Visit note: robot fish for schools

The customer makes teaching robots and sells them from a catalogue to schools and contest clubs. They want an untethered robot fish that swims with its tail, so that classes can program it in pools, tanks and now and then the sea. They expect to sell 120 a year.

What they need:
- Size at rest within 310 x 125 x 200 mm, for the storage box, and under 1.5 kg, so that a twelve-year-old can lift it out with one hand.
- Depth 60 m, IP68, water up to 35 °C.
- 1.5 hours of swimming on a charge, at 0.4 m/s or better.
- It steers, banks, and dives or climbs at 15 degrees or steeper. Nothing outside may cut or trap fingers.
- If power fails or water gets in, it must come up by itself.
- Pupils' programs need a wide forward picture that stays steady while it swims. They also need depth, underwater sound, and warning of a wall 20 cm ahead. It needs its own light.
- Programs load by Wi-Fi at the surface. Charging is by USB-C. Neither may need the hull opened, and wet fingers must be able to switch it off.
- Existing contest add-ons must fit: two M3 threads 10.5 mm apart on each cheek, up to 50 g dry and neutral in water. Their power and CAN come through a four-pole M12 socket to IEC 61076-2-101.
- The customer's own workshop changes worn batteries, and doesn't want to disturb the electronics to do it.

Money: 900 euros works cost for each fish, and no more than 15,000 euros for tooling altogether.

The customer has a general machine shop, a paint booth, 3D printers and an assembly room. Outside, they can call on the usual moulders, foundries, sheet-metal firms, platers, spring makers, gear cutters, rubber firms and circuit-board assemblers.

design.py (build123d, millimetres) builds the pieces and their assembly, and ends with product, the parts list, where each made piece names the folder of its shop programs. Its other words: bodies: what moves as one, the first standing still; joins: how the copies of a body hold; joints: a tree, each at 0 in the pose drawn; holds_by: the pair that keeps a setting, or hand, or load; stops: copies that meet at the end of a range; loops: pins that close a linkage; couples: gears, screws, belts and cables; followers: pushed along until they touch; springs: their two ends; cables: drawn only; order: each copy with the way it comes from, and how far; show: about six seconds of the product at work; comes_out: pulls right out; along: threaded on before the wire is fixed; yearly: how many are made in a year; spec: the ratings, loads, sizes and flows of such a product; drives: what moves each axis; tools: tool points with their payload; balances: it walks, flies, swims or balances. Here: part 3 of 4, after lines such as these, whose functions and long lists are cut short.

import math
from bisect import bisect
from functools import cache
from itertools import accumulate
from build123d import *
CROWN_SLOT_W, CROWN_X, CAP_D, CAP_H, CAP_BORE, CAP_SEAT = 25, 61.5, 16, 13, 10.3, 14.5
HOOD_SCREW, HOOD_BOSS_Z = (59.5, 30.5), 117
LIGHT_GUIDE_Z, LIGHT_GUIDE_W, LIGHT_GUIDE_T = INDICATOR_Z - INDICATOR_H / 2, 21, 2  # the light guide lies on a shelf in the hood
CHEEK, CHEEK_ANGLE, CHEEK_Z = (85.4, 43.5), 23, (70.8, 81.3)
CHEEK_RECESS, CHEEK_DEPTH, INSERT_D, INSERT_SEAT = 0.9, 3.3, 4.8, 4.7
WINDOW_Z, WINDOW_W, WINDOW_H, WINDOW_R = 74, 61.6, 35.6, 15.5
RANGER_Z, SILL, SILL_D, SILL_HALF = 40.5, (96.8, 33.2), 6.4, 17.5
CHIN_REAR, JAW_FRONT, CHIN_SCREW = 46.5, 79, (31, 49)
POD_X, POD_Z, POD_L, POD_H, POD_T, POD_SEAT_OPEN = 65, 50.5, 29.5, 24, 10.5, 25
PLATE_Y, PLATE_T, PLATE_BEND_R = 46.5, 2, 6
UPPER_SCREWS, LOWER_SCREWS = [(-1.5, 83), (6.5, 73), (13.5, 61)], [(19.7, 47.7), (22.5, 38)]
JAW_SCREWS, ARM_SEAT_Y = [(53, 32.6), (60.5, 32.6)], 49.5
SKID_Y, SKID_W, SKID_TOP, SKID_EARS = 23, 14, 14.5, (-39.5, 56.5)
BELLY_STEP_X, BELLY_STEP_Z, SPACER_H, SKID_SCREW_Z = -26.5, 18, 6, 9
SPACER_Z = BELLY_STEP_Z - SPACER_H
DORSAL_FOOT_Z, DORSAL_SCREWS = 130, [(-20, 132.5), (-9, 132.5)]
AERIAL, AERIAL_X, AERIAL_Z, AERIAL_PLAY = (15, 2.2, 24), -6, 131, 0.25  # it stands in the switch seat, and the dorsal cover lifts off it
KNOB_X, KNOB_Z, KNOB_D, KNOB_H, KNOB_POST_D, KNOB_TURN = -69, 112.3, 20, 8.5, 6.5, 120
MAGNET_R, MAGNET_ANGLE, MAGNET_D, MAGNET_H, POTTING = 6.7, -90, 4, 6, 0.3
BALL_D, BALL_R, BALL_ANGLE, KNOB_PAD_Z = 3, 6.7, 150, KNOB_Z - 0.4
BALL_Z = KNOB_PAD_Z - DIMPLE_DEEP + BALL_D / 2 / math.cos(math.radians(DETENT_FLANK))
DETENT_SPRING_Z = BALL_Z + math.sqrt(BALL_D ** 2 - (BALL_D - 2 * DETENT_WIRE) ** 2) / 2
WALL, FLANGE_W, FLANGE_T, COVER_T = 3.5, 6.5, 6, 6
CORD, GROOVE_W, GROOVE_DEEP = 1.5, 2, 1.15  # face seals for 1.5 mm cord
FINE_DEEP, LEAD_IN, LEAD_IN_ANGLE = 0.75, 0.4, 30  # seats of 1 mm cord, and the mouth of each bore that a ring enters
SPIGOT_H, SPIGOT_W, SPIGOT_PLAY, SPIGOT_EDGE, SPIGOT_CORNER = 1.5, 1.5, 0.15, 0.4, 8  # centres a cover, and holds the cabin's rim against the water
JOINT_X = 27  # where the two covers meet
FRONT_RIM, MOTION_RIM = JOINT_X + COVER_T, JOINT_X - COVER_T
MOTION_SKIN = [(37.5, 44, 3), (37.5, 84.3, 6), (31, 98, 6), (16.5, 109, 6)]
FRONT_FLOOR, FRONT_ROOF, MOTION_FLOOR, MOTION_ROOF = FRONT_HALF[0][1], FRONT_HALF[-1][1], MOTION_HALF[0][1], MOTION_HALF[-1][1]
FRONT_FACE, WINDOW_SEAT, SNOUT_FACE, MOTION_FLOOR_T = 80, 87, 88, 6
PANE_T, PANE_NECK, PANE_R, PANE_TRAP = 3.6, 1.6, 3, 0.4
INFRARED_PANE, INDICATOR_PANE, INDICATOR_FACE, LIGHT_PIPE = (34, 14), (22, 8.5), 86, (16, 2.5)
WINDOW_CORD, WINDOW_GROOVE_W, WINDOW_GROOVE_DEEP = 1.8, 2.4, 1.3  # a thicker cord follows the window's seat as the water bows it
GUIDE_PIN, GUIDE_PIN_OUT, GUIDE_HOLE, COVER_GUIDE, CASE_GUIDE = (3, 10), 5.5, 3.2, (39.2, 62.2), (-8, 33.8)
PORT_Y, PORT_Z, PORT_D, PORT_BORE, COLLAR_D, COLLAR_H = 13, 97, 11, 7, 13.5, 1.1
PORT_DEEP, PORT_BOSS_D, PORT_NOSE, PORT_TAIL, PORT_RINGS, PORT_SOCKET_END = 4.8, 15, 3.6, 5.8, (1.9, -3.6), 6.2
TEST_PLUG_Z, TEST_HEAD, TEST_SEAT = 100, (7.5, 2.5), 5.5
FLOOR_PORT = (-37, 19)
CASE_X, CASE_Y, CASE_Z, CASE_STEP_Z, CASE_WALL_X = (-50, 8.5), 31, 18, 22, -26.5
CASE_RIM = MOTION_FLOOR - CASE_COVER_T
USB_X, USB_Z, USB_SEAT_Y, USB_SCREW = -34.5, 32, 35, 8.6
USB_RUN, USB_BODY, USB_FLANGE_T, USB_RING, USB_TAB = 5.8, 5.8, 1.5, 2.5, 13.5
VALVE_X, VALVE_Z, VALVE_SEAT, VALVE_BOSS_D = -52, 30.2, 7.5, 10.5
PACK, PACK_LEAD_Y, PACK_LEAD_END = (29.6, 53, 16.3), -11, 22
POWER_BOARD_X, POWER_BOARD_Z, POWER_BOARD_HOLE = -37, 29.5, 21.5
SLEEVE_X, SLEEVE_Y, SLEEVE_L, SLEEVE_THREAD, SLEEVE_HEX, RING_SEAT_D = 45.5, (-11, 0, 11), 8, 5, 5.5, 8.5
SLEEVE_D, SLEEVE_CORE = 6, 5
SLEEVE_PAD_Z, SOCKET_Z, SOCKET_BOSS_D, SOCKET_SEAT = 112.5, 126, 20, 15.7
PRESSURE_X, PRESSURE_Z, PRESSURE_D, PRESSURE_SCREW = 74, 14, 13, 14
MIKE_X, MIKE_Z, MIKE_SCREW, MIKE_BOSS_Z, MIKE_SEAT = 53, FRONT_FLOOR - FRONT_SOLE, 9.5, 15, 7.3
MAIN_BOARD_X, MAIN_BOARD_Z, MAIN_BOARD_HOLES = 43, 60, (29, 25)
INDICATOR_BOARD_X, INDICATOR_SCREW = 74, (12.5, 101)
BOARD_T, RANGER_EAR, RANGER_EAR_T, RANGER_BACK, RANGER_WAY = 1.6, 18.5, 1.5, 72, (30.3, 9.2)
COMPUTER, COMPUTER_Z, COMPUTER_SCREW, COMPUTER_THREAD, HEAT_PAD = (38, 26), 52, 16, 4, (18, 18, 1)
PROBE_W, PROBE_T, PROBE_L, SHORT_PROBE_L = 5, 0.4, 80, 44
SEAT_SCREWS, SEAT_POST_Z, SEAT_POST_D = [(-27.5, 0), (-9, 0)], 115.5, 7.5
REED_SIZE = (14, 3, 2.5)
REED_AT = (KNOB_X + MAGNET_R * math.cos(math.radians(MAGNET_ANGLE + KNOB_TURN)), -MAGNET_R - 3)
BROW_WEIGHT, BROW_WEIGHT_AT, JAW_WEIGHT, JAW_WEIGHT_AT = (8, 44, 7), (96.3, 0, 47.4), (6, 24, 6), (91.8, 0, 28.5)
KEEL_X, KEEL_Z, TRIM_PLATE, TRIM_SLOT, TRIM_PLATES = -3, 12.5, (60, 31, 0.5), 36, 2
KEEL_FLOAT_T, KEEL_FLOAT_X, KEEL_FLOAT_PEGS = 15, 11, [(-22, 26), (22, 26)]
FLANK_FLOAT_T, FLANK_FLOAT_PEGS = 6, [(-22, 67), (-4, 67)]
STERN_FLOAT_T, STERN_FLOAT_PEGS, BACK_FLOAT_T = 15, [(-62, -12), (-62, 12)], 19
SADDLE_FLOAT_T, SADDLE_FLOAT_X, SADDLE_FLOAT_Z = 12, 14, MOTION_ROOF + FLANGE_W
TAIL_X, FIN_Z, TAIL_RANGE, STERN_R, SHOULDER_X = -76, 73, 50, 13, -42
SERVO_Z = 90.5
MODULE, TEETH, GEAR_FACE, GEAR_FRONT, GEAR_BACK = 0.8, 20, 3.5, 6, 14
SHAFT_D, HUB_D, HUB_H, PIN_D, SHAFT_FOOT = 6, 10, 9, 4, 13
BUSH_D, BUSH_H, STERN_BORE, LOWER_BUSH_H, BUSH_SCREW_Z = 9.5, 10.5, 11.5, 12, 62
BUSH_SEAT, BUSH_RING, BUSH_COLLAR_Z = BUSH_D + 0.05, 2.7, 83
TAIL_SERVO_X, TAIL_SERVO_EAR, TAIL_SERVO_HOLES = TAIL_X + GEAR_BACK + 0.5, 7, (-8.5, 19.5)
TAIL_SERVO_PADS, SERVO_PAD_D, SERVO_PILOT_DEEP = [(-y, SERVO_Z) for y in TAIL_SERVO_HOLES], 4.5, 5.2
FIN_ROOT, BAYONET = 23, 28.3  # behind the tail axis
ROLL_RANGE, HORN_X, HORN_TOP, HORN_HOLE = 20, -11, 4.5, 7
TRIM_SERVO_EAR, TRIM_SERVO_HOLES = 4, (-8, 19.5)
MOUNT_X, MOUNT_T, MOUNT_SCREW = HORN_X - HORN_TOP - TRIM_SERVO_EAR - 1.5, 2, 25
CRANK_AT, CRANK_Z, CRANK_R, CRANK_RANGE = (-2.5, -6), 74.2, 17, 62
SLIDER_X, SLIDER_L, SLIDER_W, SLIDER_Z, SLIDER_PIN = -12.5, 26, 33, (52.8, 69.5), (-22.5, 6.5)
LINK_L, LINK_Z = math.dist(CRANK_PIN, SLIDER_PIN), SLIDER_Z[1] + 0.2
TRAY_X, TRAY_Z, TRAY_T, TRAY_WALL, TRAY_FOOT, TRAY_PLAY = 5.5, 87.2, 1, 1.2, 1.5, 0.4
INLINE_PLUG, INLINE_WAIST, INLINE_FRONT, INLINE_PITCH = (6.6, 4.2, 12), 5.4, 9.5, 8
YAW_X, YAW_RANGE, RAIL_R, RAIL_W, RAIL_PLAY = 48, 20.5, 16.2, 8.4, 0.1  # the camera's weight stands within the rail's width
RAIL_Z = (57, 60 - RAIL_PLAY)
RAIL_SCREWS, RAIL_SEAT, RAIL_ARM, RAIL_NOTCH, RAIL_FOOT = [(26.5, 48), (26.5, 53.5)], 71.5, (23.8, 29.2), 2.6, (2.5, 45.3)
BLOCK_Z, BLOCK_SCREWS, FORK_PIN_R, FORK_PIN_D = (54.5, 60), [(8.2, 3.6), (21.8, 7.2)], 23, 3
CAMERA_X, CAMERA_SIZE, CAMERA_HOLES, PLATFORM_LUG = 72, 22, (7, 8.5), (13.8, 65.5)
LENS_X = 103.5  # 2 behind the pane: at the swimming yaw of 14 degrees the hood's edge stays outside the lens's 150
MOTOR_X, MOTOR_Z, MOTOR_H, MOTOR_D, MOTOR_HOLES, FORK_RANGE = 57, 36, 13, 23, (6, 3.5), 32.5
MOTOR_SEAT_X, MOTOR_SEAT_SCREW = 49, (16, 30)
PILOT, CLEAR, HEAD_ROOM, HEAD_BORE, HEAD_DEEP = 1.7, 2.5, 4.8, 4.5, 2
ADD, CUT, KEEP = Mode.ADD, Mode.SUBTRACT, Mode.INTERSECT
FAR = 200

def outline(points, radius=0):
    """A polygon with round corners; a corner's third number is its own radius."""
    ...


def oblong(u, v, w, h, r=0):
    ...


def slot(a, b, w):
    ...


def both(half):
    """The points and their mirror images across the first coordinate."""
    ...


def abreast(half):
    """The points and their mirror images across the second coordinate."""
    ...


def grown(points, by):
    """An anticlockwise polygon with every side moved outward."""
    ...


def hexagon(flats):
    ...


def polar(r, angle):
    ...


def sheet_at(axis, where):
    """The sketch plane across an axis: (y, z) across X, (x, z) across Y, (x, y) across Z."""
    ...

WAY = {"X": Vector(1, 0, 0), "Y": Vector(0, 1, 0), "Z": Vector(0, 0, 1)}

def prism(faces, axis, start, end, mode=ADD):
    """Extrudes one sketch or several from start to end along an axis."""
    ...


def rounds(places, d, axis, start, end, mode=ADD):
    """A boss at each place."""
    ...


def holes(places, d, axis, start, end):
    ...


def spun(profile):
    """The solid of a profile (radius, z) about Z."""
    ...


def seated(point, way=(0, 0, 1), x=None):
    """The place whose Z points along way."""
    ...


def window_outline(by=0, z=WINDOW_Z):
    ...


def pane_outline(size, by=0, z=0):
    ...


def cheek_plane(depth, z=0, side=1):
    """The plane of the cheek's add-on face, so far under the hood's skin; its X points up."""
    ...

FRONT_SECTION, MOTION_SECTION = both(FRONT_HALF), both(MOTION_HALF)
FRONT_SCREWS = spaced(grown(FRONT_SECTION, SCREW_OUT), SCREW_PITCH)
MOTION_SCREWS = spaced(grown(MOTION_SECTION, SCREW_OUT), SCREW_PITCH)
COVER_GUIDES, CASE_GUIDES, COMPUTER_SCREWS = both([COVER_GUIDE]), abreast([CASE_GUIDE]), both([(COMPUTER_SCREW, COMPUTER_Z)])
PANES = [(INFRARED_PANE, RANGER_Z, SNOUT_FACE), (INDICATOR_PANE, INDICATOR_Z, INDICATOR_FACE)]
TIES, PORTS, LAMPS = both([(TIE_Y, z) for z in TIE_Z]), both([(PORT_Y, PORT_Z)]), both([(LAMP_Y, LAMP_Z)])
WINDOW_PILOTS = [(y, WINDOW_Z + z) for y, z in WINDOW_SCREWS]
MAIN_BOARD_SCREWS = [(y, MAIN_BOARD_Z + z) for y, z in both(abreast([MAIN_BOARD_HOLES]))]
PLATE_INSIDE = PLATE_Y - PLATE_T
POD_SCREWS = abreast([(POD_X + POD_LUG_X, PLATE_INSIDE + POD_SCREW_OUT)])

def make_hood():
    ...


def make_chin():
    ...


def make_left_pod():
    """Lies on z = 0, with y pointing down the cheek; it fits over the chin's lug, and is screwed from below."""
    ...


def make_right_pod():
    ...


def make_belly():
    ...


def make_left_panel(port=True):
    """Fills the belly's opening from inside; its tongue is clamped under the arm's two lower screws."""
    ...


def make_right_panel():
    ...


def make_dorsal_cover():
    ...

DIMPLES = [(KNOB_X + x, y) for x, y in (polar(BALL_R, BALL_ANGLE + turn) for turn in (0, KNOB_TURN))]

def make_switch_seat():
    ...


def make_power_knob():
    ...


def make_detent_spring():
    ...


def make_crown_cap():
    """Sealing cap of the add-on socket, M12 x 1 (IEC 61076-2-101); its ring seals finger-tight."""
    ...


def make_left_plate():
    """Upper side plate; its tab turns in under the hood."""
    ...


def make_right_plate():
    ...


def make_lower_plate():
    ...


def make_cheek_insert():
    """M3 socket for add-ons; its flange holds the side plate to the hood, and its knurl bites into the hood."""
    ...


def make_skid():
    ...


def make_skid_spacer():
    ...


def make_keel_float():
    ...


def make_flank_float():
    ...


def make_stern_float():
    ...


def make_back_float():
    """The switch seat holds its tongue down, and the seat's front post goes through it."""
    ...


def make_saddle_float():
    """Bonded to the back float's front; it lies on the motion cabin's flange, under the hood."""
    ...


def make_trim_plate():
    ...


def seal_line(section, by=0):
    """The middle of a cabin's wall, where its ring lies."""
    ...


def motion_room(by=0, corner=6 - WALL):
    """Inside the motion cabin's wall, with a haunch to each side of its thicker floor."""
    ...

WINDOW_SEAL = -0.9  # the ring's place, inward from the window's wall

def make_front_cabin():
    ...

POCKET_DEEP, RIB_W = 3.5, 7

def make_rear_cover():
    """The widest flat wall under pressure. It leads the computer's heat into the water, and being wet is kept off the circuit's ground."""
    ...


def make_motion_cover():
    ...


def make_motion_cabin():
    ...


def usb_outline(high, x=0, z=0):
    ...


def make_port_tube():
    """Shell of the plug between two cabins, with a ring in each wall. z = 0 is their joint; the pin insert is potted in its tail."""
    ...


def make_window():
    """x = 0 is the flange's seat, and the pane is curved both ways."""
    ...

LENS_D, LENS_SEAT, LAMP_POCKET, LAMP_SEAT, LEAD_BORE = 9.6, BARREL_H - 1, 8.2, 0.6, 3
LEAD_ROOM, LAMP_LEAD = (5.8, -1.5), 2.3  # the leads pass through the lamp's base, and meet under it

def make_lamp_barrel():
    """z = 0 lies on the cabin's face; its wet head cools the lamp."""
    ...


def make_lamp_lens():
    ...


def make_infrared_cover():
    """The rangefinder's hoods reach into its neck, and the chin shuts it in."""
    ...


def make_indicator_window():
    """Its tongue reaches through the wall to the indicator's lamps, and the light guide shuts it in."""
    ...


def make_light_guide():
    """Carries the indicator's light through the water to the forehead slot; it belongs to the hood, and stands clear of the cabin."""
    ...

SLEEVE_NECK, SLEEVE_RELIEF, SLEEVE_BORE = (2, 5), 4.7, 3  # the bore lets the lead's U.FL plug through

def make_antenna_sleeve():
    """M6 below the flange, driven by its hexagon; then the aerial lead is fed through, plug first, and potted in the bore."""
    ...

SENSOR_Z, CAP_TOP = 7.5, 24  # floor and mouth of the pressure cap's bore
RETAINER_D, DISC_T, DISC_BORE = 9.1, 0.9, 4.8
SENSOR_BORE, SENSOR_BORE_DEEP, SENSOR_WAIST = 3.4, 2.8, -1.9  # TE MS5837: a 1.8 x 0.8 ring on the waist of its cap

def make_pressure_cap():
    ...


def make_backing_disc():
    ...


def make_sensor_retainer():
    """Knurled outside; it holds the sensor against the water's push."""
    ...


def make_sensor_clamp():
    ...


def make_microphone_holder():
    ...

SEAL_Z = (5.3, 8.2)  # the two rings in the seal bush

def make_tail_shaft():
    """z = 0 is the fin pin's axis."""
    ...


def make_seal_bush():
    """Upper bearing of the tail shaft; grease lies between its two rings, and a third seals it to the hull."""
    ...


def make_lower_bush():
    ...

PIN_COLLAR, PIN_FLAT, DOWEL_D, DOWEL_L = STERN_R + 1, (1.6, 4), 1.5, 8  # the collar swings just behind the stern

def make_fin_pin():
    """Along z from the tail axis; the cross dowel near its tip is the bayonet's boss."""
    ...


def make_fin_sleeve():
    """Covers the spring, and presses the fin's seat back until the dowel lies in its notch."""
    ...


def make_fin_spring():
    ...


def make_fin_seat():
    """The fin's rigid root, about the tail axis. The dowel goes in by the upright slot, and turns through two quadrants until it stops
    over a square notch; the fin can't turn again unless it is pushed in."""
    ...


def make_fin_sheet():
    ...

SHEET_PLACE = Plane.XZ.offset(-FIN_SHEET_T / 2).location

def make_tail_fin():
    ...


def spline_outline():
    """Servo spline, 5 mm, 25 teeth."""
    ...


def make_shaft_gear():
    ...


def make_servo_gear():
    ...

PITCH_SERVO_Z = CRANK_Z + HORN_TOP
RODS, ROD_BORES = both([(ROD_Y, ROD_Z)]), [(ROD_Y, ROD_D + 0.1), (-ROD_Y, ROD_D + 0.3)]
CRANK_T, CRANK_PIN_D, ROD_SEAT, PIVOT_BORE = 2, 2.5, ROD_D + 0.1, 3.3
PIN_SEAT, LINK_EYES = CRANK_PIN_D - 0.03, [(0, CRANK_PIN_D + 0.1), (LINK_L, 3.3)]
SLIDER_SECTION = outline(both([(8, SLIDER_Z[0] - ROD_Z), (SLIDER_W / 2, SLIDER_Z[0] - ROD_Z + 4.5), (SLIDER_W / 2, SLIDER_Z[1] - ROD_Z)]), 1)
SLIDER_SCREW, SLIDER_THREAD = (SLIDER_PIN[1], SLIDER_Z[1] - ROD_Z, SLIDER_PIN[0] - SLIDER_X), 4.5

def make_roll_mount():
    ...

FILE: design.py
def inline_places():
    """Each lead's in-line plug as (y, z, turn): three under the roof, and one under each slope."""
    low, high = (Vector(*p) for p in grown(MOTION_SECTION, -WALL - 0.6 - INLINE_PLUG[1] / 2)[3:5])
    (y, z, _), turn = (low + high) / 2, (low - high).get_angle(WAY["X"])
    return {"supply": (y, z, -turn), "pitch servo": (INLINE_PITCH, high.Y, 0), "roll servo": (0, high.Y, 0), "leak": (-INLINE_PITCH, high.Y, 0), "tail servo": (-y, z, turn)}


INLINE = inline_places()


@cache
def make_lead_tray():
    """With the cabin's roof and cover it makes a box for the slack of the cover's leads. Its wall holds their plugs, its tunnel shuts out the
    bracket's post, and its two arms go back to the mount's screws and carry the stern's leads past the mechanism."""
    screws, floor, clips = both([(MOUNT_SCREW, SERVO_Z)]), TRAY_Z + TRAY_T, [Location((y, z, 0), turn) for y, z, turn in INLINE.values()]
    tunnel, lip = both([(9.2, TRAY_Z - 1), (5.2, SERVO_Z + 6.3, 4.5)]), MOTION_RIM - TRAY_PLAY
    with BuildPart() as tray:
        prism(motion_room(-TRAY_PLAY), "X", TRAY_X, lip - SPIGOT_H)
        prism(motion_room(-SPIGOT_W - TRAY_PLAY, SPIGOT_CORNER), "X", TRAY_X, lip)
        prism(oblong(0, 0, FAR, 2 * TRAY_Z), "X", 0, FAR, CUT)
        prism(oblong(0, floor + FAR / 2, FAR, FAR), "X", TRAY_X + TRAY_WALL, FAR, CUT)
        prism(outline(grown(tunnel, TRAY_T)) & oblong(0, TRAY_Z + FAR / 2, FAR, FAR), "X", TRAY_X, lip)
        prism(outline(tunnel), "X", 0, FAR, CUT)
        rounds(screws, HEAD_BORE + 1.8, "X", MOUNT_X, TRAY_X)
        prism([clip * oblong(0, -(INLINE_PLUG[1] + TRAY_T) / 2 - 0.1, 14, TRAY_T) for clip in (clips[0], clips[-1])], "X", MOUNT_X + 2, TRAY_X)
        prism([clip * oblong(0, 1, INLINE_WAIST + 0.3, INLINE_PLUG[1] + 2) for clip in clips], "X", TRAY_X, TRAY_X + TRAY_WALL, CUT)
        holes(screws, HEAD_BORE, "X", MOUNT_X + TRAY_FOOT, TRAY_X + TRAY_WALL)
        holes(screws, CLEAR, "X", MOUNT_X, TRAY_X)
    return tray.part


@cache
def make_crank():
    with BuildPart() as crank:
        prism(slot((0, 0), (CRANK_R, 0), 6), "Z", 0, CRANK_T)
        holes([(0, 0), (HORN_HOLE, 0)], 2.2, "Z", 0, CRANK_T)
        holes([(CRANK_R, 0)], PIN_SEAT, "Z", 0, CRANK_T)
    return crank.part


@cache
def make_link():
    with BuildPart() as link:
        prism(slot((0, 0), (LINK_L, 0), 6.4), "Z", 0, CRANK_T)
        for x, d in LINK_EYES:
            holes([(x, 0)], d, "Z", 0, CRANK_T)
    return link.part


@cache
def make_link_bush():
    with BuildPart() as bush:
        add(spun([(1.05, 0), (1.6, 0), (1.6, 2.4), (1.05, 2.4)]))
    return bush.part


@cache
def make_slider():
    """The sliding weight; z runs along its rods, and y is up from them."""
    x, top, z = SLIDER_SCREW
    with BuildPart() as slider:
        prism(SLIDER_SECTION, "Z", -SLIDER_L / 2, SLIDER_L / 2)
        for y, d in ROD_BORES:
            holes([(y, 0)], d, "Z", -SLIDER_L, SLIDER_L)
        holes([(x, z)], 2, "Y", top - SLIDER_THREAD, top)  # M2
        holes([(x, z)], 1.6, "Y", top - SLIDER_THREAD - 1.5, top)
    return slider.part


# ================================================================ camera stabiliser
FORK_Z = MOTOR_Z + MOTOR_H
MOTOR_TOP_SCREWS = both(abreast([(MOTOR_HOLES[1], MOTOR_HOLES[1])]))


def arc_band(inner, outer, spread):
    """A ring's sector about the origin, so many degrees to each side of X."""
    arcs = [Edge.make_three_point_arc(*(polar(r, a) for a in (-spread, 0, spread))) for r in (inner, outer)]
    return Face(Wire([*arcs, *(Edge.make_line(arcs[0] @ t, arcs[1] @ t) for t in (0, 1))]))


BLOCK_PLAN, BLOCK_GROOVE = outline(abreast([(26, 10), (18, 10), (5, 7)]), 2.5), arc_band(RAIL_R - (RAIL_W + RAIL_PLAY) / 2, RAIL_R + (RAIL_W + RAIL_PLAY) / 2, 55)
BLOCK_H, GROOVE_FLOOR, FORK_PIN_SEAT, FORK_T = BLOCK_Z[1] - BLOCK_Z[0], RAIL_Z[0] - BLOCK_Z[0], FORK_PIN_D - 0.06, 2.5
FORK_PLAN, FORK_SLOT = outline(abreast([(18.3, 4.8, 1), (8, 4.8, 4), (4.5, 7, 4), (-7, 7, 4)])), slot((12.5, 0), (21, 0), FORK_PIN_D + 0.06)


def rail_plan():
    """The arc about the yaw axis, and an arm forward from each of its ends."""
    (inner, outer), near, far, tip = RAIL_ARM, RAIL_R - RAIL_W / 2, RAIL_R + RAIL_W / 2, RAIL_SEAT - YAW_X
    turn = math.degrees(math.asin((inner - RAIL_NOTCH) / (far + RAIL_NOTCH)))
    x, y = polar(far + RAIL_NOTCH, turn)
    with BuildSketch() as plan:
        with BuildLine():
            ThreePointArc(polar(far, turn), (x - RAIL_NOTCH, y), (x, inner))
            Polyline((x, inner), (tip, inner), (tip, outer), (0, outer), (0, near))
            mirror(about=Plane.XZ)
            ThreePointArc(polar(far, turn), (far, 0), polar(far, -turn))
            ThreePointArc((0, near), (near, 0), (0, -near))
        make_face()
    return plan.face().moved(Pos(YAW_X, 0))


@cache
def make_curved_rail():
    thick, low = RAIL_FOOT
    with BuildPart() as rail:
        prism(rail_plan(), "Z", low, RAIL_Z[1])
        prism(oblong(0, 0, 2 * (RAIL_SEAT - thick), FAR), "Z", 0, RAIL_Z[0], CUT)
        holes(both(RAIL_SCREWS), 2.4, "X", RAIL_SEAT - thick, RAIL_SEAT)
    return rail.part


@cache
def make_guide_block():
    """About the yaw axis; the rail runs in its groove, and its pin reaches down into the fork."""
    with BuildPart() as block:
        prism(BLOCK_PLAN, "Z", 0, BLOCK_H)
        prism(BLOCK_GROOVE, "Z", GROOVE_FLOOR, BLOCK_H, CUT)
        holes(abreast(BLOCK_SCREWS), 2, "Z", 0, BLOCK_H)  # M2
        holes([(FORK_PIN_R, 0)], FORK_PIN_SEAT, "Z", 0, BLOCK_H)
    return block.part


@cache
def make_camera_platform():
    """About the yaw axis; the pad under it closes the block's groove, and its corners stand clear of the rail."""
    front, top = CAMERA_X - YAW_X, WINDOW_Z - CAMERA_SIZE / 2
    screws = abreast(BLOCK_SCREWS)
    with BuildPart() as platform:
        prism(outline(abreast([(front, 16.2), (front - 6.5, 16.2), (front - 9, 11), (4.5, 11, 2)])), "Z", BLOCK_Z[1], top)
        prism((oblong(0, 0, FAR, FAR) - BLOCK_PLAN).face(), "Z", 0, BLOCK_Z[1] + 1, CUT)
        prism([oblong(y, z - 0.2, 4.8, 5.6) for y, z in both([PLATFORM_LUG])], "X", front - 6.5, front)
        holes(both([PLATFORM_LUG]), PILOT, "X", front - 6.5, front)
        holes(screws, 2.3, "Z", BLOCK_Z[1], top)
        holes(screws[::3], 4.4, "Z", top - 1.7, top)
        prism([slot(p, (front, p[1]), 4.4) for p in screws[1:3]], "Z", top - 1.7, top, CUT)
    return platform.part


@cache
def make_camera_plate():
    y, z = PLATFORM_LUG[0], PLATFORM_LUG[1] - WINDOW_Z
    with BuildPart() as plate:
        prism(outline(both([(y + 2.8, -11.5, 2), (y + 2.8, z + 3.2, 2), (10, z + 3.2, 1), (10, 11.5, 2)])), "Z", 0, 1.5)
        holes([(0, 0)], 14, "Z", 0, 1.5)
        holes(both(abreast([CAMERA_HOLES])), 2.2, "Z", 0, 1.5)
        holes(both([(y, z)]), 2.4, "Z", 0, 1.5)
    return plate.part

@cache
def make_fork():
    with BuildPart() as fork:
        prism(FORK_PLAN, "Z", 0, FORK_T)
        prism(FORK_SLOT, "Z", 0, FORK_T, CUT)
        holes(MOTOR_TOP_SCREWS, 2.2, "Z", 0, FORK_T)
    return fork.part


@cache
def make_motor_seat():
    y, z = MOTOR_SEAT_SCREW
    with BuildPart() as seat:
        prism(oblong(MOTOR_X - 1.5, 0, 19, 21, 2), "Z", MOTOR_Z - 3, MOTOR_Z)
        prism(outline(both([(y + 3.2, z - 3.2, 1), (y + 3.2, z + 2.5, 1), (10.5, MOTOR_Z)])), "X", MOTOR_SEAT_X - 3, MOTOR_SEAT_X)
        prism(oblong(0, z - 2, 9, 7, 1), "X", 0, MOTOR_SEAT_X, CUT)  # way for the floor's wires
        holes(abreast([(MOTOR_X, MOTOR_HOLES[0])]), 2.3, "Z", 0, FAR)
        holes(both([MOTOR_SEAT_SCREW]), CLEAR, "X", 0, MOTOR_SEAT_X)
    return seat.part


# ================================================================ boards, bare
MAIN_BOARD_SIZE, POWER_BOARD_SIZE, INDICATOR_BOARD_SIZE = (64, 56), (50, 17.5), (31, 11)
MAIN_BOARD_WAIST = (48, 41)  # cut back on both sides for plugs and leads
PLUG_H = {"SH": 1.5, "ZH": 1.9, "GH": 2.1, "PH": 2.8, "XH": 3.2}  # JST families: the leads' height over the board
XH_PLUG_OUT = 2.8  # an XH plug's back stands so far out of its socket's mouth
TOP_EDGE, SIDE_EDGE = MAIN_BOARD_SIZE[1] / 2, MAIN_BOARD_WAIST[0] / 2
# Sockets: family, pins, place of the mouth on the board, direction of the mouth. Two are alike only where their pin-out is
# the same (the trim servos; encoder and pressure sensor), or where the leads end in passive two-pole parts.
MAIN_PLUGS = {
    "supply": ("XH", 2, -18.5, TOP_EDGE, 90), "pitch servo": ("GH", 3, -9.5, TOP_EDGE, 90), "add-on": ("GH", 4, 0, TOP_EDGE, 90),
    "roll servo": ("GH", 3, 9.5, TOP_EDGE, 90), "tail servo": ("PH", 3, 19.5, TOP_EDGE, 90),
    "indicator": ("SH", 5, -SIDE_EDGE, 11, 180), "computer": ("SH", 6, -SIDE_EDGE, 1, 180), "gimbal": ("SH", 3, -SIDE_EDGE, -8, 180),
    "left lamp": ("SH", 2, -SIDE_EDGE, -16, 180), "encoder": ("SH", 4, SIDE_EDGE, 0, 0), "rangefinder": ("ZH", 3, SIDE_EDGE, -8.5, 0),
    "right lamp": ("SH", 2, SIDE_EDGE, -16, 0), "hydrophone": ("SH", 2, -3.5, -TOP_EDGE, 270), "pressure": ("SH", 4, 4, -TOP_EDGE, 270),
    "leak": ("SH", 2, 13, -TOP_EDGE, 270)}
POWER_PLUGS = {"pack": ("XH", 3, PACK_LEAD_Y, -4, 270), "supply": ("XH", 2, 9.5, 4, 0), "USB": ("SH", 4, 16.5, -4.4, 0), "reed": ("SH", 2, 1.5, -4.4, 0)}
INDICATOR_PLUG = ("SH", 4, 0, -INDICATOR_BOARD_SIZE[1] / 2, 270)  # on its back
INDICATOR_BOARD_Z = INDICATOR_SCREW[1] + 2.3


def bare_board(size, screws, corner):
    prism(oblong(0, 0, *size, corner), "Z", 0, BOARD_T)
    holes(screws, 2.4, "Z", 0, BOARD_T)


MAIN_BOARD_AT, POWER_BOARD_AT = both(abreast([MAIN_BOARD_HOLES])), both([(POWER_BOARD_HOLE, 0)])
INDICATOR_BOARD_AT = both([(INDICATOR_SCREW[0], INDICATOR_SCREW[1] - INDICATOR_BOARD_Z)])


@cache
def make_main_board():
    with BuildPart() as board:
        bare_board(MAIN_BOARD_SIZE, MAIN_BOARD_AT, 3)
        prism([oblong(u, 0, 20, MAIN_BOARD_WAIST[1], 2) for u in (SIDE_EDGE + 10, -SIDE_EDGE - 10)], "Z", 0, BOARD_T, CUT)
    return board.part


@cache
def make_power_board():
    with BuildPart() as board:
        bare_board(POWER_BOARD_SIZE, POWER_BOARD_AT, 3)
    return board.part


@cache
def make_indicator_board():
    with BuildPart() as board:
        bare_board(INDICATOR_BOARD_SIZE, INDICATOR_BOARD_AT, 2)
    return board.part


# ================================================================ bought parts
def servo_case(body, ear, ear_t, screws, shaft_d):
    """The output stands on the origin, and the case runs toward +x and -z."""
    length, width, height = body
    middle = sum(screws) / 2
    prism(oblong(middle, 0, length, width, 1), "Z", -height, 0)
    prism(oblong(middle, 0, screws[1] - screws[0] + 4, width - 1, 1), "Z", -ear - ear_t, -ear)
    holes([(x, 0) for x in screws], 2.3, "Z", -height, 0)
    holes([(0, 0)], shaft_d + 0.05, "Z", -5, 0)


@cache
def make_tail_servo():
    with BuildPart() as case:
        servo_case((23, 12, 27.5), TAIL_SERVO_EAR, 2, TAIL_SERVO_HOLES, 5)
    return case.part


@cache
def make_tail_servo_output():
    with BuildPart() as output:
        rounds([(0, 0)], 5, "Z", -5, 0.5)
        prism(spline_outline(), "Z", 0.5, 4)
        holes([(0, 0)], 2, "Z", -1, 4)
    return output.part


@cache
def make_trim_servo():
    with BuildPart() as case:
        servo_case((23.5, 8, 16.8), TRIM_SERVO_EAR, 1.5, TRIM_SERVO_HOLES, 4)
    return case.part


@cache
def make_trim_servo_horn():
    with BuildPart() as horn:
        rounds([(0, 0)], 4, "Z", -5, 2)
        prism(slot((0, 0), (HORN_HOLE, 0), 6), "Z", 2, HORN_TOP)
        holes([(0, 0), (HORN_HOLE, 0)], 2, "Z", 0.5, HORN_TOP)
    return horn.part


@cache
def make_gimbal_stator():
    with BuildPart() as stator:
        add(spun([(0, 0), (MOTOR_D / 2 - 0.5, 0), (MOTOR_D / 2 - 0.5, 3.5), (8.7, 3.5), (8.7, 9.7), (1.52, 9.7), (1.52, 2), (0, 2)]))
        holes(abreast([(0, MOTOR_HOLES[0])]), 2, "Z", 0, 4)
    return stator.part


@cache
def make_gimbal_rotor():
    with BuildPart() as rotor:
        add(spun([(0, 2), (1.5, 2), (1.5, 10), (9, 10), (9, 3.8), (MOTOR_D / 2, 3.8), (MOTOR_D / 2, MOTOR_H - 0.8), (MOTOR_D / 2 - 0.8, MOTOR_H), (0, MOTOR_H)]))
        holes(MOTOR_TOP_SCREWS, 2, "Z", 10, MOTOR_H)
    return rotor.part


@cache
def make_camera():
    """Looks along z; z = 0 is its mounting face."""
    tip = LENS_X - CAMERA_X
    with BuildPart() as camera:
        prism(oblong(0, 0, CAMERA_SIZE, CAMERA_SIZE, 1), "Z", -CAMERA_SIZE, 0)
        add(spun([(0, 0), (6, 0), (6, tip - 6.6), (6.7, tip - 6.6), (6.7, tip - 0.6), (5.2, tip - 0.6), (5.2, tip - 1.3), (2, tip, 6), (0, tip)]))
        holes(both(abreast([CAMERA_HOLES])), 2, "Z", -5, 0)
    return camera.part


AERIAL_JACKS, CAMERA_SOCKET, HOST_SOCKET = (-2.5, 1.5, 5.5), -6.5, -6  # along the computer's top edge, and down its left one
HEAT_GAP = 0.8 * HEAT_PAD[2]


@cache
def make_image_computer():
    """z = 0 lies on the cover's ribs, and its processor's lid reaches down between them; its screw holes are unplated."""
    width, height = COMPUTER
    with BuildPart() as module:
        bare_board(COMPUTER, both([(COMPUTER_SCREW, 0)]), 2)
        prism(oblong(0, 0, *HEAT_PAD[:2], 1), "Z", HEAT_GAP - POCKET_DEEP, 0)
        prism([oblong(0, -2, 20, 16, 0.5), *(oblong(u, height / 2 - 2, 3, 4) for u in AERIAL_JACKS)], "Z", BOARD_T, BOARD_T + 2.2)
        prism([oblong(CAMERA_SOCKET - 0.8, height / 2 - 2, 6, 4), oblong(width / 2 - 2, HOST_SOCKET, 4, 6)], "Z", BOARD_T, BOARD_T + 2.9)
    return module.part


@cache
def make_rangefinder():
    """Sharp GP2Y0A21, 44.5 x 18.9 x 13.5; z = 0 is its back, and its tab points down."""
    with BuildPart() as sensor:
        prism(slot(*both([(RANGER_EAR, 0)]), 7.5), "Z", 0, RANGER_EAR_T)
        prism([oblong(0, 0, 29.5, 13), oblong(0, -9.2, 10.1, 6.4)], "Z", 0, 6.3)
        prism(oblong(0, 0, 29.5, 8.4), "Z", 6.3, 11.5)
        prism([oblong(-10.25, 0, 7.5, 7.5, 0.5), oblong(5.8, 0, 16.3, 7.5, 0.5)], "Z", 11.5, 13.5)
        holes(both([(RANGER_EAR, 0)]), 3.2, "Z", 0, RANGER_EAR_T)
    return sensor.part


@cache
def make_lamp():
    with BuildPart() as lamp:
        rounds([(0, 0)], 8, "Z", 0, 1)
        holes(both([(LAMP_LEAD, 0)]), 1, "Z", 0, 1)
        prism(oblong(0, 0, 3.45, 3.45), "Z", 1, 1.5)
        add(spun([(0, 1.5), (1.45, 1.5), (1.45, 2.9, 1.3), (0, 2.9)]))
    return lamp.part


@cache
def make_pressure_sensor():
    """z = 0 is its board's face; the port looks down."""
    with BuildPart() as sensor:
        waist = [(1.5, SENSOR_WAIST - 0.5), (1.1, SENSOR_WAIST - 0.5), (1.1, SENSOR_WAIST + 0.5), (1.5, SENSOR_WAIST + 0.5)]
        add(spun([(0, -2.75), (1.5, -2.75), *waist, (1.5, 0), (4.4, 0), (4.4, 1), (0, 1)]))
        prism(oblong(0, 0, 3.3, 3.3), "Z", -0.65, 0)
    return sensor.part


@cache
def make_hydrophone():
    with BuildPart() as mike:
        add(spun([(0, -7), (5, -7), (5, 0), (2.5, 0), (2.5, 4), (0, 4)]))
    return mike.part


@cache
def make_addon_socket():
    """M12 x 1 panel socket (IEC 61076-2-101), screwed in from outside by its hexagon."""
    with BuildPart() as socket:
        add(spun([(0, -11), (4.5, -11), (4.5, -9), (6, -9), (6, 12), (4.1, 12), (4.1, 10), (0, 10)]))
        prism(hexagon(17), "Z", 0, 2.5)
    return socket.part


PORT_POLES, POLE_D = [(0, 0), *(polar(1.7, 48 * k) for k in range(7))], 0.6


def port_key(play=0):
    """In the gap between the poles."""
    return oblong(2.7, 0, 0.8 + play, 0.8 + play).rotate(Axis.Z, -36)


@cache
def make_pin_insert():
    """M8, 8 poles, A-coded (IEC 61076-2-104); z = 0 is the cabins' joint. Its keyed shroud stands 1.6 ahead of the pins."""
    r = PORT_BORE / 2 - 0.05
    with BuildPart() as insert:
        add(spun([(0, -PORT_TAIL), (r, -PORT_TAIL), (r, PORT_NOSE), (3.05, PORT_NOSE), (2.75, PORT_NOSE - 0.3), (2.75, -1.2), (0, -1.2)]))
        prism(port_key(), "Z", -1.2, PORT_NOSE - 0.4)
        rounds(PORT_POLES, POLE_D, "Z", -1.2, PORT_NOSE - 1.6)
    return insert.part


@cache
def make_socket_insert():
    with BuildPart() as insert:
        add(spun([(0, -1), (2.4, -1), (2.7, -0.5), (2.7, PORT_DEEP - 1), (4.8, PORT_DEEP - 1), (4.8, PORT_DEEP), (PORT_BORE / 2 - 0.05, PORT_DEEP), (PORT_BORE / 2 - 0.05, PORT_SOCKET_END), (0, PORT_SOCKET_END)]))
        holes(PORT_POLES, POLE_D, "Z", -1, 3)
        prism(port_key(0.15), "Z", -1, PORT_NOSE, CUT)
    return insert.part


@cache
def make_inline_plug():
    """Plug and socket, mated; z = 0 is the tray's wall, which the socket's waist takes."""
    width, height, length = INLINE_PLUG
    front = INLINE_FRONT - TRAY_X
    with BuildPart() as plug:
        prism(oblong(0, 0, width, height, 0.5), "Z", front - length, front)
        prism([oblong(side * (INLINE_WAIST / 2 + 1), 0, 2, height) for side in (1, -1)], "Z", -0.15, TRAY_WALL + 0.15, CUT)
    return plug.part


@cache
def make_relief_valve():
    """M5; z = 0 bears on the wall. With the valve out, its hole is the battery cabin's test port."""
    with BuildPart() as valve:
        rounds([(0, 0)], 5, "Z", -5, 0)
        prism(hexagon(9), "Z", 0, 4)
        holes([(0, 0)], 3, "Z", 3, 4)
    return valve.part


@cache
def make_usb_socket():
    """Sealed USB Type-C receptacle, mouth 8.4 x 2.6 x 6.3; z = 0 is the underside of its flange."""
    with BuildPart() as socket:
        prism(usb_outline(USB_BODY), "Z", -7.5, 0)
        prism((usb_outline(USB_BODY + 1) - usb_outline(USB_BODY + 0.1 - 2 * FINE_DEEP)).face(), "Z", -USB_RING - 0.7, -USB_RING + 0.7, CUT)
        prism(slot(*both([(USB_SCREW - 1, 0)]), 7.2), "Z", 0, USB_FLANGE_T)
        holes(both([(USB_SCREW, 0)]), 2.4, "Z", 0, USB_FLANGE_T)
        prism(usb_outline(2.6), "Z", USB_FLANGE_T - 6.3, USB_FLANGE_T, CUT)
    return socket.part


@cache
def make_usb_cap():
    """z = 0 is the socket's mouth; the bead of its tab stands clear of the flank."""
    with BuildPart() as cap:
        prism(usb_outline(2.6), "Z", -4.5, 0)
        prism(usb_outline(3.6), "Z", -2.5, -1.5)  # sealing rib
        prism(usb_outline(5.5), "Z", 0, 3)
        prism(usb_outline(3), "Z", 3, USB_TAB)
        rounds([(0, USB_TAB)], 5, "X", -4.5, 4.5)
    return cap.part


def block(length, width, height, r=0):
    with BuildPart() as part:
        prism(oblong(0, 0, length, width, r), "Z", 0, height)
    return part.part


@cache
def make_battery_pack():
    return block(*PACK, 2)


@cache
def make_battery_pad():
    return block(20, 46, 4, 2)


@cache
def make_weight(size):
    return block(*size, 0.5)


@cache
def make_reed_switch():
    return block(*REED_SIZE)


@cache
def make_leak_probe(length):
    return block(length, PROBE_W, PROBE_T, 1)


@cache
def make_heat_pad():
    return block(*HEAT_PAD, 1)


@cache
def make_aerial():
    return block(*AERIAL)


@cache
def screw(d, length, head_d, head_h, point=0):
    """A pan head with its cross recess; z = 0 bears on the work."""
    tip = [(0, -length), (0.2, -length), (d / 2, point - length)] if point else [(0, -length), (d * 0.38, -length), (d / 2, d * 0.12 - length)]
    with BuildPart() as part:
        add(spun([*tip, (d / 2, 0), (head_d / 2, 0), (head_d / 2, head_h * 0.5), (head_d * 0.31, head_h), (0, head_h)]))
        prism([oblong(0, 0, d * 1.05, d * 0.25), oblong(0, 0, d * 0.25, d * 1.05)], "Z", head_h * 0.45, head_h, CUT)
    return part.part


def tapping(length):
    return screw(2.2, length, 4.2, 1.8, 1.8)


def m2(length):
    return screw(2, length, 4, 1.6)


@cache
def set_screw(length):
    with BuildPart() as part:
        add(spun([(0, -length), (1.15, -length), (1.5, 0.35 - length), (1.5, 0), (0, 0)]))
        prism(outline([polar(0.87, 60 * k) for k in range(6)]), "Z", -1.5, 0, CUT)
    return part.part


@cache
def dowel(d, length):
    with BuildPart() as part:
        add(spun([(0, 0), (d * 0.4, 0), (d / 2, d / 10), (d / 2, length - d / 10), (d * 0.4, length), (0, length)]))
    return part.part


@cache
def make_spring_pin():
    with BuildPart() as pin:
        add(dowel(DOWEL_D, DOWEL_L))
        holes([(0, 0)], 0.8, "Z", 0, DOWEL_L)
    return pin.part


@cache
def nut(d, flats, high):
    with BuildPart() as part:
        prism(hexagon(flats), "Z", 0, high)
        holes([(0, 0)], d, "Z", 0, high)
    return part.part


@cache
def make_detent_ball():
    with BuildPart() as ball:
        Sphere(BALL_D / 2)
    return ball.part


@cache
def make_keel_bolt():
    with BuildPart() as bolt:
        add(spun([(0, -12), (1.15, -12), (1.5, -11.65), (1.5, 0), (0, 0)]))
        prism(hexagon(5.5), "Z", 0, 2)
    return bolt.part


@cache
def tube(bore, d, low, high):
    with BuildPart() as part:
        add(spun([(bore / 2, low), (d / 2, low), (d / 2, high), (bore / 2, high)]))
    return part.part


@cache
def o_ring(bore, cord=1):
    with BuildPart() as part:
        Torus((bore + cord) / 2, cord / 2)
    return part.part


def laid_ring(face, cord=CORD):
    """An O-ring as it lies in a groove along the face's edge."""
    path = face.outer_wire()
    with BuildPart() as ring:
        add(Solid.sweep(Face(Wire.make_circle(cord / 2, Plane(path @ 0, z_dir=path % 0))), path))
    return ring.part


# ================================================================ assembly
def fitted(shape, places, axis, where, way=1):
    """A copy at each place of a face, with its head toward way along the axis."""
    return [seated(sheet_at(axis, where).from_local_coords(Vector(*p)), WAY[axis] * way) * shape for p in places]


def flanks(shape, places, y, way=1):
    """The same on the left flank, then on the right."""
    return fitted(shape, places, "Y", y, way) + fitted(shape, places, "Y", -y, -way)


def facing(x, y, z):
    """Stands across the hull and looks forward."""
    return seated((x, y, z), (1, 0, 0), (0, 1, 0))


def astern(x, y, z):
    return seated((x, y, z), (-1, 0, 0), (0, -1, 0))


TAIL = Pos(TAIL_X, 0, FIN_Z)
FIN_PIN = seated((TAIL_X, 0, FIN_Z), (-1, 0, 0), (0, 0, 1))
HALF_TOOTH = (0, *polar(1, 90 - 180 / TEETH))
ROLL_SERVO_AT, PITCH_SERVO_AT = (HORN_X - HORN_TOP, 0, SERVO_Z), (*CRANK_AT, PITCH_SERVO_Z)
PITCH_SERVO = seated(PITCH_SERVO_AT, (0, 0, -1), (0, 1, 0))
PORT_PLACES = [*(facing(JOINT_X, *p) for p in PORTS), Pos(*FLOOR_PORT, MOTION_FLOOR)]
TEST_PLUGS = [astern(JOINT_X + TEST_HEAD[1], 0, TEST_PLUG_Z), facing(JOINT_X - TEST_HEAD[1], 0, TEST_PLUG_Z)]
LAMP_PLACES = [facing(FRONT_FACE, *p) for p in LAMPS]
SLEEVES = [(SLEEVE_X, y) for y in SLEEVE_Y]
PODS = [seated((POD_X, side * PLATE_INSIDE, POD_Z), (0, side, 0), (1, 0, 0)) for side in (1, -1)]
PLATES_Z = KEEL_Z - TRIM_PLATES * TRIM_PLATE[2]
SENSOR = Pos(PRESSURE_X, 0, SENSOR_Z + DISC_T)
RING_DEEP = GROOVE_DEEP - CORD / 2
REED, LEAK_PROBE = Pos(*REED_AT, MOTION_ROOF - WALL - REED_SIZE[2]), Pos(-22, 0, MOTION_FLOOR + MOTION_FLOOR_T)
SHORT_PROBES = [Pos(58.5, -9.5, FRONT_FLOOR + WALL), Location((CASE_WALL_X - 4, 0, CASE_STEP_Z + WALL), 90)]
INFRARED, INDICATOR = (facing(face - PANE_T, 0, z) for _, z, face in PANES)
MAIN_BOARD, POWER_BOARD = astern(MAIN_BOARD_X, 0, MAIN_BOARD_Z), Location((POWER_BOARD_X, 0, POWER_BOARD_Z), 90)
USB, VALVE = seated((USB_X, USB_SEAT_Y, USB_Z), (0, 1, 0), (1, 0, 0)), astern(VALVE_X, 0, VALVE_Z)

if __name__ == "__main__":
    assembly = Compound(children=[
        Location() * make_front_cabin(),  # Front cabin-1
        Location() * make_hood(),  # Hood-1
        Location() * make_chin(),  # Chin-1
        Location() * make_belly(),  # Belly-1
        Location() * make_dorsal_cover(),  # Dorsal cover-1
        Location() * make_switch_seat(),  # Switch seat-1
        Location() * make_left_panel(),  # Left flank panel-1
        Location() * make_right_panel(),  # Right flank panel-1
        PODS[0] * make_left_pod(),  # Left cheek pod-1
        PODS[1] * make_right_pod(),  # Right cheek pod-1
        Pos(*BROW_WEIGHT_AT) * make_weight(BROW_WEIGHT),  # Brow weight-1
        Pos(*JAW_WEIGHT_AT) * make_weight(JAW_WEIGHT),  # Jaw weight-1
        Pos(0, 0, MOTION_ROOF) * make_back_float(),  # Back float-1
        Pos(0, 0, SADDLE_FLOAT_Z) * make_saddle_float(),  # Saddle float-1
        facing(KEEL_FLOAT_X, 0, 0) * make_keel_float(),  # Keel float-1
        *[sheet_at("Y", y).location * make_flank_float() for y in (MOTION_SKIN[0][0] + FLANK_FLOAT_T, -MOTION_SKIN[0][0])],  # Flank float
        Pos(0, 0, MOTION_FLOOR - STERN_FLOAT_T) * make_stern_float(),  # Stern float-1
        Pos(KEEL_X, 0, SKID_TOP) * make_keel_bolt(),  # Keel bolt-1
        *[Pos(KEEL_X, 0, KEEL_Z - (k + 1) * TRIM_PLATE[2]) * make_trim_plate() for k in range(TRIM_PLATES)],  # Trim plate
        Pos(KEEL_X, 0, PLATES_Z - 0.5) * tube(3.2, 7, 0, 0.5),  # Keel washer-1
        seated((KEEL_X, 0, PLATES_Z - 0.5), (0, 0, -1)) * nut(3, 5.5, 4),  # Keel nut-1
        *fitted(tapping(8), POD_SCREWS, "Z", POD_Z - POD_H / 2 + HEAD_DEEP, -1),  # Pod screw
        Location() * make_left_plate(),  # Left side plate-1
        Location() * make_right_plate(),  # Right side plate-1
        *[sheet_at("Y", y).location * make_lower_plate() for y in (PLATE_Y, -PLATE_INSIDE)],  # Lower side plate
        *[cheek_plane(CHEEK_DEPTH + PLATE_T, z, side).location * make_cheek_insert() for side in (1, -1) for z in CHEEK_Z],  # Cheek insert
        *flanks(m2(5), UPPER_SCREWS + LOWER_SCREWS, ARM_SEAT_Y),  # Arm screw
        *flanks(m2(5), JAW_SCREWS, PLATE_Y),  # Jaw screw
        *flanks(tube(2, 3, -4, 0), JAW_SCREWS, PLATE_INSIDE),  # Jaw insert
        *fitted(tapping(9.5), abreast([HOOD_SCREW]), "Z", HOOD_BOSS_Z + 4),  # Hood screw
        *fitted(tapping(9.5), both([CHIN_SCREW]), "X", FRONT_FACE + 4),  # Chin screw
        *fitted(tapping(9.5), SEAT_SCREWS, "Z", SEAT_POST_Z + 4),  # Seat screw
        *flanks(tapping(8), DORSAL_SCREWS, CROWN_SLOT_W / 2 - 0.3),  # Dorsal screw
        *[Pos(0, y, 0) * make_skid() for y in (SKID_Y, -SKID_Y)],  # Skid
        *fitted(make_skid_spacer(), abreast([(SKID_EARS[0], SKID_Y)]), "Z", SPACER_Z),  # Skid spacer
        *fitted(tube(2, 3, -3, 0), abreast([(SKID_EARS[0], SKID_Y)]), "Z", BELLY_STEP_Z, -1),  # Belly insert
        *fitted(tube(2, 3, -4, 0), abreast([(SKID_EARS[1], SKID_Y)]), "Z", SKID_TOP, -1),  # Skid insert
        *fitted(m2(12), abreast([(x, SKID_Y) for x in SKID_EARS]), "Z", SKID_SCREW_Z, -1),  # Skid screw
        Pos(KNOB_X, 0, KNOB_Z) * make_power_knob(),  # Power knob-1
        seated((KNOB_X, 2.2, KNOB_Z + 4.25), (0, 1, 0)) * dowel(2, 5),  # Knob pin-1
        Pos(KNOB_X, 0, KNOB_Z + POTTING) * Pos(*polar(MAGNET_R, MAGNET_ANGLE)) * tube(0, MAGNET_D, 0, MAGNET_H),  # Magnet-1
        Pos(*DIMPLES[0], BALL_Z) * make_detent_ball(),  # Detent ball-1
        Pos(*DIMPLES[0], DETENT_SPRING_Z) * make_detent_spring(),  # Detent spring-1
        REED * make_reed_switch(),  # Reed switch-1
        LEAK_PROBE * make_leak_probe(PROBE_L),  # Leak probe-1
        *[place * make_leak_probe(SHORT_PROBE_L) for place in SHORT_PROBES],  # Short leak probe
        Pos(AERIAL_X, 0, AERIAL_Z) * make_aerial(),  # Aerial-1

        facing(JOINT_X, 0, 0) * make_rear_cover(),  # Rear cover-1
        facing(FRONT_RIM - RING_DEEP, 0, 0) * laid_ring(seal_line(FRONT_SECTION)),  # Front cabin seal-1
        *fitted(tube(2, 3, -4, 0), FRONT_SCREWS, "X", FRONT_RIM, -1),  # Front cabin insert
        *fitted(m2(8), FRONT_SCREWS, "X", JOINT_X + HEAD_DEEP, -1),  # Rear cover screw
        facing(FRONT_RIM, 0, COMPUTER_Z) * make_image_computer(),  # Image computer-1
        astern(FRONT_RIM - POCKET_DEEP + HEAT_GAP, 0, COMPUTER_Z) * make_heat_pad(),  # Heat pad-1
        *fitted(m2(5), COMPUTER_SCREWS, "X", FRONT_RIM + BOARD_T),  # Computer screw
        *[place * screw(3, 4, 7, 2.2) for place in TEST_PLUGS],  # Test plug
        *[place * Pos(0, 0, -FINE_DEEP / 2) * o_ring(3) for place in TEST_PLUGS],  # Test plug seal
        Pos(WINDOW_SEAT, 0, WINDOW_Z) * make_window(),  # Window-1
        facing(WINDOW_SEAT - WINDOW_GROOVE_DEEP + WINDOW_CORD / 2, 0, 0) * laid_ring(window_outline(WINDOW_SEAL), WINDOW_CORD),  # Window seal-1
        *fitted(tapping(9.5), WINDOW_PILOTS, "X", WINDOW_SEAT + 3),  # Window screw
        *[place * make_lamp_barrel() for place in LAMP_PLACES],  # Lamp barrel
        *[place * Pos(0, 0, LENS_SEAT) * make_lamp_lens() for place in LAMP_PLACES],  # Lamp lens
        *[place * Pos(0, 0, -1.7) * o_ring(7) for place in LAMP_PLACES],  # Barrel seal
        *[place * Pos(0, 0, LAMP_SEAT) * make_lamp() for place in LAMP_PLACES],  # Lamp
        *[place * tube(2, LEAD_BORE, -4.8, -0.8) for place in LAMP_PLACES],  # Lamp lead grommet
        INFRARED * make_infrared_cover(),  # Infrared window-1
        INFRARED * Pos(0, 0, PANE_NECK / 2) * laid_ring(pane_outline(INFRARED_PANE, -FINE_DEEP / 2), 1),  # Infrared window seal-1
        facing(RANGER_BACK, 0, RANGER_Z) * make_rangefinder(),  # Rangefinder-1
        *fitted(tapping(6.5), both([(RANGER_EAR, RANGER_Z)]), "X", RANGER_BACK, -1),  # Rangefinder screw
        INDICATOR * make_indicator_window(),  # Indicator window-1
        INDICATOR * Pos(0, 0, PANE_NECK / 2) * laid_ring(pane_outline(INDICATOR_PANE, -FINE_DEEP / 2), 1),  # Indicator window seal-1
        Pos(0, 0, LIGHT_GUIDE_Z) * make_light_guide(),  # Light guide-1
        facing(INDICATOR_BOARD_X - BOARD_T, 0, INDICATOR_BOARD_Z) * make_indicator_board(),  # Indicator board-1
        *fitted(tapping(6.5), both([INDICATOR_SCREW]), "X", INDICATOR_BOARD_X - BOARD_T, -1),  # Indicator screw
        *fitted(make_antenna_sleeve(), SLEEVES, "Z", FRONT_ROOF),  # Antenna sleeve
        *fitted(o_ring(SLEEVE_D), SLEEVES, "Z", FRONT_ROOF - FINE_DEEP / 2),  # Sleeve seal
        *fitted(tube(1.1, SLEEVE_BORE, -SLEEVE_L, SLEEVE_NECK[1]), SLEEVES, "Z", FRONT_ROOF),  # Aerial lead potting
        Pos(CROWN_X, 0, SOCKET_Z) * make_addon_socket(),  # Add-on socket-1
        Pos(CROWN_X, 0, SOCKET_Z - GROOVE_DEEP / 2) * o_ring(12, CORD),  # Socket seal-1
        Pos(CROWN_X, 0, SOCKET_Z + 2.5) * make_crown_cap(),  # Crown cap-1
        Pos(CROWN_X, 0, SOCKET_Z + 2.5 + FINE_DEEP / 2) * o_ring(12),  # Crown cap seal-1
        Pos(PRESSURE_X, 0, 0) * make_pressure_cap(),  # Pressure cap-1
        Pos(PRESSURE_X, 0, 19.7) * o_ring(11),  # Pressure cap seal-1
        SENSOR * Pos(0, 0, SENSOR_WAIST) * o_ring(1.8, 0.8),  # Pressure sensor seal-1
        Pos(PRESSURE_X, 0, SENSOR_Z) * make_backing_disc(),  # Backing disc-1
        SENSOR * make_pressure_sensor(),  # Pressure sensor-1
        SENSOR * Pos(0, 0, 1) * make_sensor_retainer(),  # Sensor retainer-1
        SENSOR * tube(4, 6, 2, 8),  # Sensor lead grommet-1
        Pos(PRESSURE_X, 0, PRESSURE_Z - 2) * make_sensor_clamp(),  # Sensor clamp-1
        *fitted(tapping(9.5), abreast([(PRESSURE_X, PRESSURE_SCREW)]), "Z", PRESSURE_Z - 2, -1),  # Clamp screw
        Pos(MIKE_X, 0, MIKE_Z) * make_hydrophone(),  # Hydrophone-1
        Pos(MIKE_X, 0, MIKE_Z + GROOVE_W / 2 + 0.5) * o_ring(5, CORD),  # Hydrophone seal-1
        Pos(MIKE_X, 0, MIKE_BOSS_Z) * make_microphone_holder(),  # Microphone holder-1
        *fitted(tapping(9.5), abreast([(MIKE_X, MIKE_SCREW)]), "Z", MIKE_BOSS_Z - 3.5, -1),  # Holder screw
        MAIN_BOARD * make_main_board(),  # Main board-1
        *fitted(tapping(6.5), MAIN_BOARD_SCREWS, "X", MAIN_BOARD_X - BOARD_T, -1),  # Main board screw

        Location() * make_curved_rail(),  # Curved rail-1

        *fitted(tapping(6.5), both(RAIL_SCREWS), "X", RAIL_SEAT - RAIL_FOOT[0], -1),  # Rail screw
        Pos(YAW_X, 0, BLOCK_Z[0]) * make_guide_block(),  # Guide block-1
        Pos(YAW_X + FORK_PIN_R, 0, FORK_Z + 0.5) * dowel(FORK_PIN_D, 10),  # Fork pin-1
        Pos(YAW_X, 0, 0) * make_camera_platform(),  # Camera platform-1
        *fitted(m2(6), [(YAW_X + x, y) for x, y in abreast(BLOCK_SCREWS)], "Z", WINDOW_Z - CAMERA_SIZE / 2 - 1.7),  # Platform screw
        facing(CAMERA_X, 0, WINDOW_Z) * make_camera(),  # Camera-1
        facing(CAMERA_X, 0, WINDOW_Z) * make_camera_plate(),  # Camera plate-1
        *fitted(m2(6), [(y, WINDOW_Z + z) for y, z in both(abreast([CAMERA_HOLES]))], "X", CAMERA_X + 1.5),  # Camera screw
        *fitted(tapping(6.5), both([PLATFORM_LUG]), "X", CAMERA_X + 1.5),  # Camera plate screw
        Location() * make_motor_seat(),  # Motor seat-1
        *fitted(tapping(9.5), both([MOTOR_SEAT_SCREW]), "X", MOTOR_SEAT_X - 3, -1),  # Motor seat screw
        Pos(MOTOR_X, 0, MOTOR_Z) * make_gimbal_stator(),  # Gimbal stator-1
        Pos(MOTOR_X, 0, MOTOR_Z) * make_gimbal_rotor(),  # Gimbal rotor-1
        *fitted(m2(6), abreast([(MOTOR_X, MOTOR_HOLES[0])]), "Z", MOTOR_Z - 3, -1),  # Stator screw
        Pos(MOTOR_X, 0, FORK_Z) * make_fork(),  # Fork-1
        *fitted(m2(5), [(MOTOR_X + x, y) for x, y in MOTOR_TOP_SCREWS], "Z", FORK_Z + FORK_T),  # Fork screw

        Location() * make_motion_cabin(),  # Motion cabin-1
        astern(JOINT_X, 0, 0) * make_motion_cover(),  # Motion cover-1
        facing(MOTION_RIM + RING_DEEP, 0, 0) * laid_ring(seal_line(MOTION_SECTION)),  # Motion cabin seal-1
        *fitted(tube(2, 3, -4, 0), MOTION_SCREWS, "X", MOTION_RIM),  # Motion cabin insert
        *fitted(m2(8), MOTION_SCREWS, "X", JOINT_X - HEAD_DEEP),  # Motion cover screw
        *fitted(m2(16), TIES, "X", MOTION_RIM - FLANGE_T, -1),  # Tie screw
        *fitted(dowel(*GUIDE_PIN), COVER_GUIDES, "X", JOINT_X + GUIDE_PIN_OUT, -1),  # Cover guide pin
        *fitted(dowel(*GUIDE_PIN), CASE_GUIDES, "Z", CASE_RIM),  # Case guide pin
        *[place * make_port_tube() for place in PORT_PLACES],  # Port tube
        *[place * Pos(0, 0, z) * o_ring(9) for place in PORT_PLACES for z in PORT_RINGS],  # Port seal
        *[place * make_pin_insert() for place in PORT_PLACES],  # Port plug
        *[place * make_socket_insert() for place in PORT_PLACES],  # Port socket

        TAIL * make_tail_shaft(),  # Tail shaft-1
        TAIL * Pos(0, 0, HUB_H / 2) * make_seal_bush(),  # Seal bush-1
        TAIL * Pos(0, 0, HUB_H / 2 + BUSH_RING) * o_ring(8),  # Bush seal-1
        *[TAIL * Pos(0, 0, HUB_H / 2 + z) * o_ring(6) for z in SEAL_Z],  # Shaft seal
        TAIL * Pos(0, 0, -HUB_H / 2) * make_lower_bush(),  # Lower bush-1
        seated((TAIL_X - STERN_R + 2.5, 0, BUSH_SCREW_Z), (-1, 0, 0)) * tapping(6.5),  # Bush screw-1
        FIN_PIN * make_fin_pin(),  # Fin pin-1
        seated((TAIL_X, 0, FIN_Z - 11.6), (0, 0, -1)) * set_screw(10),  # Fin pin screw-1
        seated((TAIL_X - BAYONET, -DOWEL_L / 2, FIN_Z), (0, 1, 0)) * make_spring_pin(),  # Bayonet dowel-1
        FIN_PIN * Pos(0, 0, PIN_COLLAR) * make_fin_spring(),  # Fin spring-1
        FIN_PIN * Pos(0, 0, FIN_ROOT) * make_fin_sleeve(),  # Fin sleeve-1
        TAIL * make_fin_seat(),  # Fin seat-1
        TAIL * SHEET_PLACE * make_fin_sheet(),  # Fin sheet-1
        TAIL * make_tail_fin(),  # Tail fin-1
        Pos(TAIL_X, 0, SERVO_Z) * make_shaft_gear(),  # Shaft gear-1
        seated((TAIL_X + 5, 0, SERVO_Z + GEAR_BACK - 2.2), (1, 0, 0)) * set_screw(3),  # Shaft gear screw-1
        seated((TAIL_X, 0, SERVO_Z), (1, 0, 0), HALF_TOOTH) * make_servo_gear(),  # Servo gear-1
        seated((TAIL_X + GEAR_FRONT + 1.5, 0, SERVO_Z), (-1, 0, 0)) * m2(6),  # Servo gear screw-1
        astern(TAIL_SERVO_X, 0, SERVO_Z) * make_tail_servo(),  # Tail servo-1
        seated((TAIL_SERVO_X, 0, SERVO_Z), (-1, 0, 0), HALF_TOOTH) * make_tail_servo_output(),  # Tail servo output-1
        *fitted(tapping(6.5), TAIL_SERVO_PADS, "X", TAIL_SERVO_X + TAIL_SERVO_EAR + 2),  # Tail servo screw

        facing(MOUNT_X - MOUNT_T, 0, SERVO_Z) * make_roll_mount(),  # Roll mount-1
        *fitted(tapping(9.5), both([(MOUNT_SCREW, SERVO_Z)]), "X", MOUNT_X + TRAY_FOOT),  # Mount screw
